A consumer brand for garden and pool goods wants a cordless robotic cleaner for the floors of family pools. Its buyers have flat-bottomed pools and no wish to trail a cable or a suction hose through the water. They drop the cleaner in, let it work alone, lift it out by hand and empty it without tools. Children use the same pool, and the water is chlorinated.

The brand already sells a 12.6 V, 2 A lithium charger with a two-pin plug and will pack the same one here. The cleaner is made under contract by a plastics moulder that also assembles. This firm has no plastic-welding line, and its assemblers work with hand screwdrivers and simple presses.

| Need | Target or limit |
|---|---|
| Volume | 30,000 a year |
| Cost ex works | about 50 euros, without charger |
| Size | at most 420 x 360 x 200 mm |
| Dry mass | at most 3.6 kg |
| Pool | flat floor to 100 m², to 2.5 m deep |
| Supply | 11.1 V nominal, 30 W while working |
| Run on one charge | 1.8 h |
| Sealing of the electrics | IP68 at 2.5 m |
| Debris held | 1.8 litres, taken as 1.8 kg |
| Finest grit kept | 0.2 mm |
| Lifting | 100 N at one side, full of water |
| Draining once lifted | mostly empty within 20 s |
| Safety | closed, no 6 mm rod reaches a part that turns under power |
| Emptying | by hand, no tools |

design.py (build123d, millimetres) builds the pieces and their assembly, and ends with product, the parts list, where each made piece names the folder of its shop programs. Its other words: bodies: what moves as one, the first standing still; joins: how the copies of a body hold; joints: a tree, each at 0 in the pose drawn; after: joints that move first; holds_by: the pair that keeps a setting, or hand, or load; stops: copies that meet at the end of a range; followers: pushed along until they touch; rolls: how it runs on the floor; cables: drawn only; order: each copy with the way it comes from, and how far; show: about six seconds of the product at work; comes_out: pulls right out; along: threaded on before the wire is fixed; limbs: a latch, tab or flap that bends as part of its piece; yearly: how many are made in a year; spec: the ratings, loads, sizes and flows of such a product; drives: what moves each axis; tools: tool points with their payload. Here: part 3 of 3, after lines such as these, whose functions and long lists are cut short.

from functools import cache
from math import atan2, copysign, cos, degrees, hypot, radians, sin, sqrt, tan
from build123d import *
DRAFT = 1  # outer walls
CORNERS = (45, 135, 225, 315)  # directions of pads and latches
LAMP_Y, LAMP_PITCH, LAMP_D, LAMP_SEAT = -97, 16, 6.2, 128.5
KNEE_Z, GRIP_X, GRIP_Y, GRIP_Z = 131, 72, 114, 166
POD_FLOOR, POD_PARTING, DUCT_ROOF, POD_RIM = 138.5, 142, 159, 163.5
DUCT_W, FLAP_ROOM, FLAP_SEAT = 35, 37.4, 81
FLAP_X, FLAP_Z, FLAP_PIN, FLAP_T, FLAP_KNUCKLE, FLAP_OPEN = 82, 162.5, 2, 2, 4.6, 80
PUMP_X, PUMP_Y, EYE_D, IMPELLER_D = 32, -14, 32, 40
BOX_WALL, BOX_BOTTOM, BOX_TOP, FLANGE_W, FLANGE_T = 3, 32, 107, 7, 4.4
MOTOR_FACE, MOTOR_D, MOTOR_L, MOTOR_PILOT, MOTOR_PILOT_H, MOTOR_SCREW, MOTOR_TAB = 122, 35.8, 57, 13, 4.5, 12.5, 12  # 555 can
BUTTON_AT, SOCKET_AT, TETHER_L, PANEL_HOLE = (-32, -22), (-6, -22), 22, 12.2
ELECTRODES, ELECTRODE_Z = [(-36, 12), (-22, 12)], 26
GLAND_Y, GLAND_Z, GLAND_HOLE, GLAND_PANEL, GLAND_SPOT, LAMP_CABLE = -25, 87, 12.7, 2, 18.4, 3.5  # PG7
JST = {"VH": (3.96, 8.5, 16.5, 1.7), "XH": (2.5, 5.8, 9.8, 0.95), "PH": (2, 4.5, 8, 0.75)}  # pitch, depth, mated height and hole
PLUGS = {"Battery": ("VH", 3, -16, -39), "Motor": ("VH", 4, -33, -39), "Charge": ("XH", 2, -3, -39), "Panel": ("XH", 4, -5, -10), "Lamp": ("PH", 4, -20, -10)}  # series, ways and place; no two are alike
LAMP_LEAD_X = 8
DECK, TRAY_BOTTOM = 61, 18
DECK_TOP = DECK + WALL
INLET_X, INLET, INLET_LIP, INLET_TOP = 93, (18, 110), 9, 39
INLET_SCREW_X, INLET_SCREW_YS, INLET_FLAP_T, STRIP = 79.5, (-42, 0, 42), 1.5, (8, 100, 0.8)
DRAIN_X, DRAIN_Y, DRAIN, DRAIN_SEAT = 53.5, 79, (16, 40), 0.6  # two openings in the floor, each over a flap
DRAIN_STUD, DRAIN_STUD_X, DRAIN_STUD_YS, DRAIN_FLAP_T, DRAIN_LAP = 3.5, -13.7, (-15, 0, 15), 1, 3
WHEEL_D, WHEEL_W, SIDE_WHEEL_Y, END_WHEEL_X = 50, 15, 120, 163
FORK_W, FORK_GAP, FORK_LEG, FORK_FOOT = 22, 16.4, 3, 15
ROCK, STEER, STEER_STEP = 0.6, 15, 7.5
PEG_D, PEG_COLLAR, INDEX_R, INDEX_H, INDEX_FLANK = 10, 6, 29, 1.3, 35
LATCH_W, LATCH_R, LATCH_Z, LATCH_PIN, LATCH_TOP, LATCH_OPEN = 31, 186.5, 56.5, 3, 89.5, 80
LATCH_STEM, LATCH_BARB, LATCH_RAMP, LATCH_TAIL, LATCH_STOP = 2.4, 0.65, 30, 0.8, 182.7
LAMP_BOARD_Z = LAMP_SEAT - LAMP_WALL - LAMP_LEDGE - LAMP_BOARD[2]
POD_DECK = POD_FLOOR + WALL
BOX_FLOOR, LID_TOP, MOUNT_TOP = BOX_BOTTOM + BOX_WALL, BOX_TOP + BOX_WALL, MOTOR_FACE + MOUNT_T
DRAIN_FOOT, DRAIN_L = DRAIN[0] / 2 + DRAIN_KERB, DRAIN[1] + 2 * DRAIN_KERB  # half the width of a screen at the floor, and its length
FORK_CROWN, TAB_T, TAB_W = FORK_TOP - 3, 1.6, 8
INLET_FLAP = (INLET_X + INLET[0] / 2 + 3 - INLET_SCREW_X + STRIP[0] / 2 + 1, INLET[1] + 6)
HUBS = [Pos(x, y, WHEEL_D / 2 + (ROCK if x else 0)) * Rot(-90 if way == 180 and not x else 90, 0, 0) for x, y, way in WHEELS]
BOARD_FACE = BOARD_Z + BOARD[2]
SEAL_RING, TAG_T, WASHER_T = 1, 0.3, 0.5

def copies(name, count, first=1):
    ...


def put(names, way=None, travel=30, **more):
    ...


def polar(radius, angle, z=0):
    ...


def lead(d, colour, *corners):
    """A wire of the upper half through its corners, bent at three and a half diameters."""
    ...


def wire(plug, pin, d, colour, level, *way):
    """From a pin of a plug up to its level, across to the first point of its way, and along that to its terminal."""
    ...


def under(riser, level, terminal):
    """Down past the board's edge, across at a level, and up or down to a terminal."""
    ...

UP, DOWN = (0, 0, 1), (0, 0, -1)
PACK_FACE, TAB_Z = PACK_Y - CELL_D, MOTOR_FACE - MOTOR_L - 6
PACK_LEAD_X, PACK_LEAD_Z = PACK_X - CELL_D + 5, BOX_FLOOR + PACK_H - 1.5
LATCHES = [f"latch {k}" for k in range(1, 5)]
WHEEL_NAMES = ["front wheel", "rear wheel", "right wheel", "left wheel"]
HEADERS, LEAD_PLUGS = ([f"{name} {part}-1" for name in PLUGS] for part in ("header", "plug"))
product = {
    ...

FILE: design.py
    "stops": [
        *[{"joint": name, "at": LATCH_OPEN, "between": [f"Latch-{k}", "Tray-1"]} for k, name in enumerate(LATCHES, 1)],
        *[{"joint": f"{end} steering", "at": at, "between": [f"Fork-{k}", "Tray-1"]} for k, end in enumerate(("front", "rear"), 1) for at in (-STEER, STEER)],
        *[{"joint": f"outlet {end}", "at": at, "between": [f"Outlet flap-{k}", "Pod-1"]} for k, end in enumerate("AB", 1) for at in (0, FLAP_OPEN)],
        {"joint": "lift off", "at": 0, "between": ["Shell-1", "Tray-1"]},
    ],
    "limbs": [
        *[{"name": f"inlet {end}", "of": f"Inlet flap-{k}", "box": [[STRIP[0] / 2 + 1, -INLET_FLAP[1], -1], [INLET_FLAP[0], INLET_FLAP[1], 3]], "at": [side * (INLET_SCREW_X + STRIP[0] / 2 + 1), 0, INLET_TOP + INLET_FLAP_T], "axis": [0, -side, 0], "range": [0, 55]} for k, end, side in ((1, "A", 1), (2, "B", -1))],
        *[{"name": f"{end} index", "of": f"Fork-{k}", "box": [[FORK_W / 2 + 0.5, -5, FORK_CROWN - 1], [INDEX_R + 5, 5, DECK_TOP]], "at": [side * (END_WHEEL_X - FORK_W / 2 - 0.5), 0, FORK_CROWN + TAB_T / 2 + ROCK], "axis": [0, -side, 0], "range": [0, 5]} for k, end, side in ((1, "front", 1), (2, "rear", -1))],
        *[{"name": f"drain {k}", "of": f"Drain flap-{k}", "box": [[DRAIN_STUD_X + DRAIN_STUD, -DRAIN_L, -2], [DRAIN[0], DRAIN_L, 1]], "at": [DRAIN_X + DRAIN_STUD_X + DRAIN_STUD, y, TRAY_BOTTOM - DRAIN_SEAT - DRAIN_FLAP_T], "axis": [0, 1, 0], "range": [0, 45]} for k, y in ((1, DRAIN_Y), (2, -DRAIN_Y))],
    ],
    "followers": [{"joint": f"{end} index", "between": [f"{end} index", "Tray-1"], "toward": -1} for end in ("front", "rear")],
    "rolls": {"along": [1, 0, 0], "wheels": [[name, f"Wheel-{k}"] for k, name in enumerate(WHEEL_NAMES, 1)]},  # a jet of 3 N pushes it, and no wheel is driven
    "drives": [{"joint": f"pump {end}", "by": [f"Motor-{k}", f"Motor shaft-{k}"], "rated": 0.062, "peak": 0.23, "speed": 18000} for k, end in enumerate("AB", 1)],
    "tools": [{"on": "Tray-1", "at": [0, 0, INLET_TOP], "payload_kg": 1.8}],  # 1.8 litres of debris, spread over the tray
    # Supply rails and their loads
    #   11.1 V, 2.7 A running, 10 A at the start: battery > J1 > 4 A slow fuse, which a stall opens > main switch Q7 > both motors
    #   11.1 V, 40 mA: fuse > J5 > on-off button > regulator, buzzer and the water electrodes
    #   3.3 V, 30 mA: regulator, fed by the button or the charger > controller, accelerometer, lamps (switched by Q4 to Q6) and thermistor
    #   12.6 V, 2 A: charging socket > J4 > charge switch, Q9 and Q11 back to back > fuse > battery, to 4.2 V a cell
    #   Motor A: transistor Q1. Motor B: transistor Q2. Both on J2, by 0.5 mm2 wire, with plus on the tab toward the middle; one 2 W shunt watches them
    #   Thermistor: J1. Button and electrodes: J5. Lamps: J7, by a four-core cable through the gland
    #   Q7 conducts only while the button is on and the electrodes are wet, whatever the controller, Q1 and Q2 do
    #   The controller stops the pumps at a stall, a low battery or a charger, and lets Q9 and Q11 conduct only between 0 and 45 C at the cells
    #   It opens them for 10 ms each second, and leaves them open once the charger is gone, so that the socket's pins are dead
    "cables": [
        *[wire("Battery", pin, d, colour, PACK_LEAD_Z, (PACK_LEAD_X + x, 0, PACK_LEAD_Z), (PACK_LEAD_X + x, PACK_FACE + 0.1, PACK_LEAD_Z)) for pin, d, colour, x in ((1, 1.6, "red", -3), (2, 1.6, "black", 0), (3, 1, "white", 3))],
        wire("Motor", 1, 1.6, "black", 94, *under((-49, -1), 51, (-PUMP_X - MOTOR_TAB, -PUMP_Y, TAB_Z))),
        wire("Motor", 2, 1.6, "red", 94, *under((-12, 2), 51, (-PUMP_X + MOTOR_TAB, -PUMP_Y, TAB_Z))),
        wire("Motor", 3, 1.6, "red", 97, (-17, -44, 97), (28, -40, 97), *under((28, -40), 51, (PUMP_X - MOTOR_TAB, PUMP_Y, TAB_Z))),
        wire("Motor", 4, 1.6, "black", 94, (-17, -43, 94), (36, -42, 94), *under((36, -42), 51, (PUMP_X + MOTOR_TAB, PUMP_Y, TAB_Z))),
        wire("Charge", 1, 1.6, "red", 87, *under((20, -41), 55, (SOCKET_AT[0] - 2, SOCKET_AT[1], BOX_BOTTOM + 16))),
        wire("Charge", 2, 1.6, "black", 83, *under((17, -34), 58, (SOCKET_AT[0] + 2, SOCKET_AT[1], BOX_BOTTOM + 16))),
        *[wire("Panel", pin, 1, "yellow", 82, *under((x, -2), level, (BUTTON_AT[0] + side, BUTTON_AT[1], BOX_BOTTOM + 23))) for pin, x, level, side in ((1, -9, 61, -2.5), (2, -6.5, 59, 2.5))],
        *[wire("Panel", pin, 1, "blue", 82, *under((x, 0), level, (at[0], at[1] - 10.5, BOX_FLOOR + TAG_T))) for pin, x, level, at in ((3, -4, 46, ELECTRODES[0]), (4, -1.5, 43, ELECTRODES[1]))],
        lead(LAMP_CABLE, "black", (*PLUGS["Lamp"][2:], BOARD_FACE + JST["PH"][2]), (*PLUGS["Lamp"][2:], GLAND_Z + 0.3), (-36, GLAND_Y, GLAND_Z + 0.3), (-94, GLAND_Y, GLAND_Z - 0.6),
             (-94, -62, GLAND_Z), (-56, LAMP_Y, GLAND_Z), (LAMP_LEAD_X, LAMP_Y, GLAND_Z), (LAMP_LEAD_X, LAMP_Y, LAMP_BOARD_Z)),
    ],
    "order": [
        {"group": "board", "steps": [put("Main board-1"), put(HEADERS, UP)]},
        {"group": "lamp", "steps": [put("Lamp housing-1"), put("Lamp board-1", DOWN), put("Potting-1", in_place="poured")]},  # cured aside; the gland hangs on its cable, whose plug passes the gland's hole and nut
        *[{"group": f"motor {k}", "steps": [
            put(f"Motor mount-{k}"), put(f"Shaft seal-{2 * k - 1}", DOWN), put(f"Shaft seal-{2 * k}", DOWN), put(f"Mount seal-{k}", DOWN),
            put([f"Motor-{k}", f"Motor shaft-{k}"], DOWN, 50),  # with thermal paste on its face
            put(copies("Motor washer", 2, 2 * k - 1), UP), put(copies("Motor screw", 2, 2 * k - 1), UP)]} for k in (1, 2)],
        {"group": "lid", "steps": [put("Box lid-1"), put("@motor 1", UP, 80), put("@motor 2", UP, 80), put(copies("Mount screw", 6), UP)]},
        {"group": "box", "steps": [
            put("Box-1"), put(["Button body-1", "Button-1"], DOWN), put("Button nut-1", UP, 80), put("Charging socket-1", DOWN), put("Socket nut-1", UP, 80),
            put(copies("Electrode washer", 2), DOWN), put(copies("Electrode", 2), DOWN), put(copies("Solder tag", 2), UP, 80), put(copies("Electrode nut", 2), UP, 80),
            put("Gland-1", polar(-1, 0, -tan(radians(DRAFT)))), put("Gland nut-1", path=[[10, 0, 10 * tan(radians(DRAFT))], [0, 0, 50]]),
            put("@board", path=[[4, 0, 0], [0, 0, 60]]), put(copies("Board screw", 4), UP, 60),
            put("Desiccant-1", UP, 80), put("Battery-1", UP, 80), put("Battery pad-1", UP), put("Box gasket-1", UP),
            put(LEAD_PLUGS, UP, 50),  # into the open box; only the motors' lead comes from the lid
            put("@lid", UP, 60), put(copies("Lid screw", 12), DOWN, 90),
            put("Socket cap-1", DOWN), put("Tether screw-1", DOWN)]},
        *[{"group": f"handle {k}", "steps": [put(f"Handle-{k}"), put(copies("Handle plug", 2, 5 - 2 * k), DOWN)]} for k in (1, 2)],

        {"group": "upper half", "steps": [
            put("Shell-1"),
            put("@handle 1", UP, 50), put("@handle 2", UP, 50), put(copies("Handle washer", 4), DOWN, 50), put(copies("Handle screw", 4), DOWN, 50),
            put(copies("Float", 2), UP, 70), put(copies("End cover", 2), UP, 90), put(copies("Cover screw", 6), DOWN),
            put("Pod-1", UP, 60), put(copies("Pod screw", 4), DOWN, 70), put("@box", DOWN, 100), put(copies("Hanger screw", 4), UP, 60),
            put("@lamp", DOWN, 120), put(copies("Lamp screw", 2), DOWN, 110),
            *[put(copies(name, 2), UP) for name in ("Impeller shim", "Impeller", "Impeller washer", "Impeller nut")], put("Pump cover-1", UP), put(copies("Pump screw", 4), UP),
            put("Cap float-1", UP), put("Pod cap-1", UP), put(copies("Cap screw", 2), DOWN, 150),
            put("Outlet flap-1", (1, 0, 0), 20), put("Outlet flap-2", (-1, 0, 0), 20), put("Flap pin-1", (0, 1, 0), 45), put("Flap pin-2", (0, -1, 0), 45)]},
        *[{"group": f"wheel {k}", "steps": [put(f"Fork-{k}"), put(f"Wheel-{k}", DOWN, 50), put(f"Axle-{k}", list(at.z_axis.direction))]} for k, at in enumerate(HUBS, 1)],
        {"group": "filter", "steps": [put("Filter mesh-1"), put("Filter frame-1", UP), put(["Outer lip-1", "Inner lip-1"], DOWN)]},  # the frame is moulded onto the mesh, and the lips onto the frame
        put("Tray-1"),
        put(["Trim weight-1", "Long weight-1"], DOWN), put(copies("Weight screw", 4), DOWN), put(copies("Brush strip", 2), DOWN),
        put(copies("Drain screen", 2), UP, 60), put(copies("Drain flap", 2), DOWN),
        put(copies("Inlet flap", 2), UP, 40), put(copies("Flap strip", 2), UP, 40), put(copies("Strip screw", 6), UP, 40), put("Well gasket-1", UP, 50),
        *[put(f"@wheel {k}", DOWN, 70) for k in range(1, 5)],
        put("@filter", UP), put("@upper half", UP, 60),
        *[put(f"Latch-{k}", path=[[0, 0, LATCH_BARB], polar(20, angle)]) for k, angle in enumerate(CORNERS, 1)],  # they are pinned on while open, and shut last
        *[put(f"Latch pin-{k}", polar(1, angle + 90), 45) for k, angle in enumerate(CORNERS, 1)],
    ],
    "show": [
        {"move": {"start": 1.5}, "seconds": 0.2},
        {"move": {"start": 0}, "light": True, "seconds": 0.2},
        {"move": {"pump B": 360, "outlet B": FLAP_OPEN, "inlet A": 45, "inlet B": 45}, "seconds": 0.4},
        {"move": {"pump B": 2520, "roll": 300}, "seconds": 1.8, "steady": True},
        {"move": {"pump A": 360, "outlet B": 0, "outlet A": FLAP_OPEN}, "seconds": 0.4},
        {"move": {"pump A": 2520, "roll": 0}, "seconds": 1.8, "steady": True},
        {"move": {"outlet A": 0, "inlet A": 0, "inlet B": 0}, "seconds": 0.3},
        {"move": {"drain 1": 35, "drain 2": 35}, "seconds": 0.3},
        {"move": {name: LATCH_OPEN for name in LATCHES}, "seconds": 0.5},
        {"move": {"drain 1": 0, "drain 2": 0, "lift off": 60, "front steering": STEER, "rear steering": -STEER}, "seconds": 0.8},
    ],
    "spec": {
        "size": [380, 320, 180], "grams": 3260, "volts": 11.1, "watts": 30, "ip": 68, "run_hours": 1.8,
        # The pump adds 0.05 bar to the 0.25 of the depth; the passages are given the sum
        "flows": [{"of": "water", "bar": 0.3, "in": [side * INLET_X, 0, INLET_LIP + 2], "out": [side * (FLAP_SEAT - 2), 0, (POD_DECK + DUCT_ROOF) / 2], "open": {"inlet A": 45, "inlet B": 45, f"outlet {end}": FLAP_OPEN}} for end, side in zip("AB", (1, -1))],
        "loads": [
            {"on": "Handle-1", "newtons": 100, "way": [0, 0, 1], "at": [0, GRIP_Y, GRIP_Z]},  # lifted full of water
            {"in": "Box-1", "bar": 0.25},  # 2.5 m of water, which presses from outside
        ],
    },
}
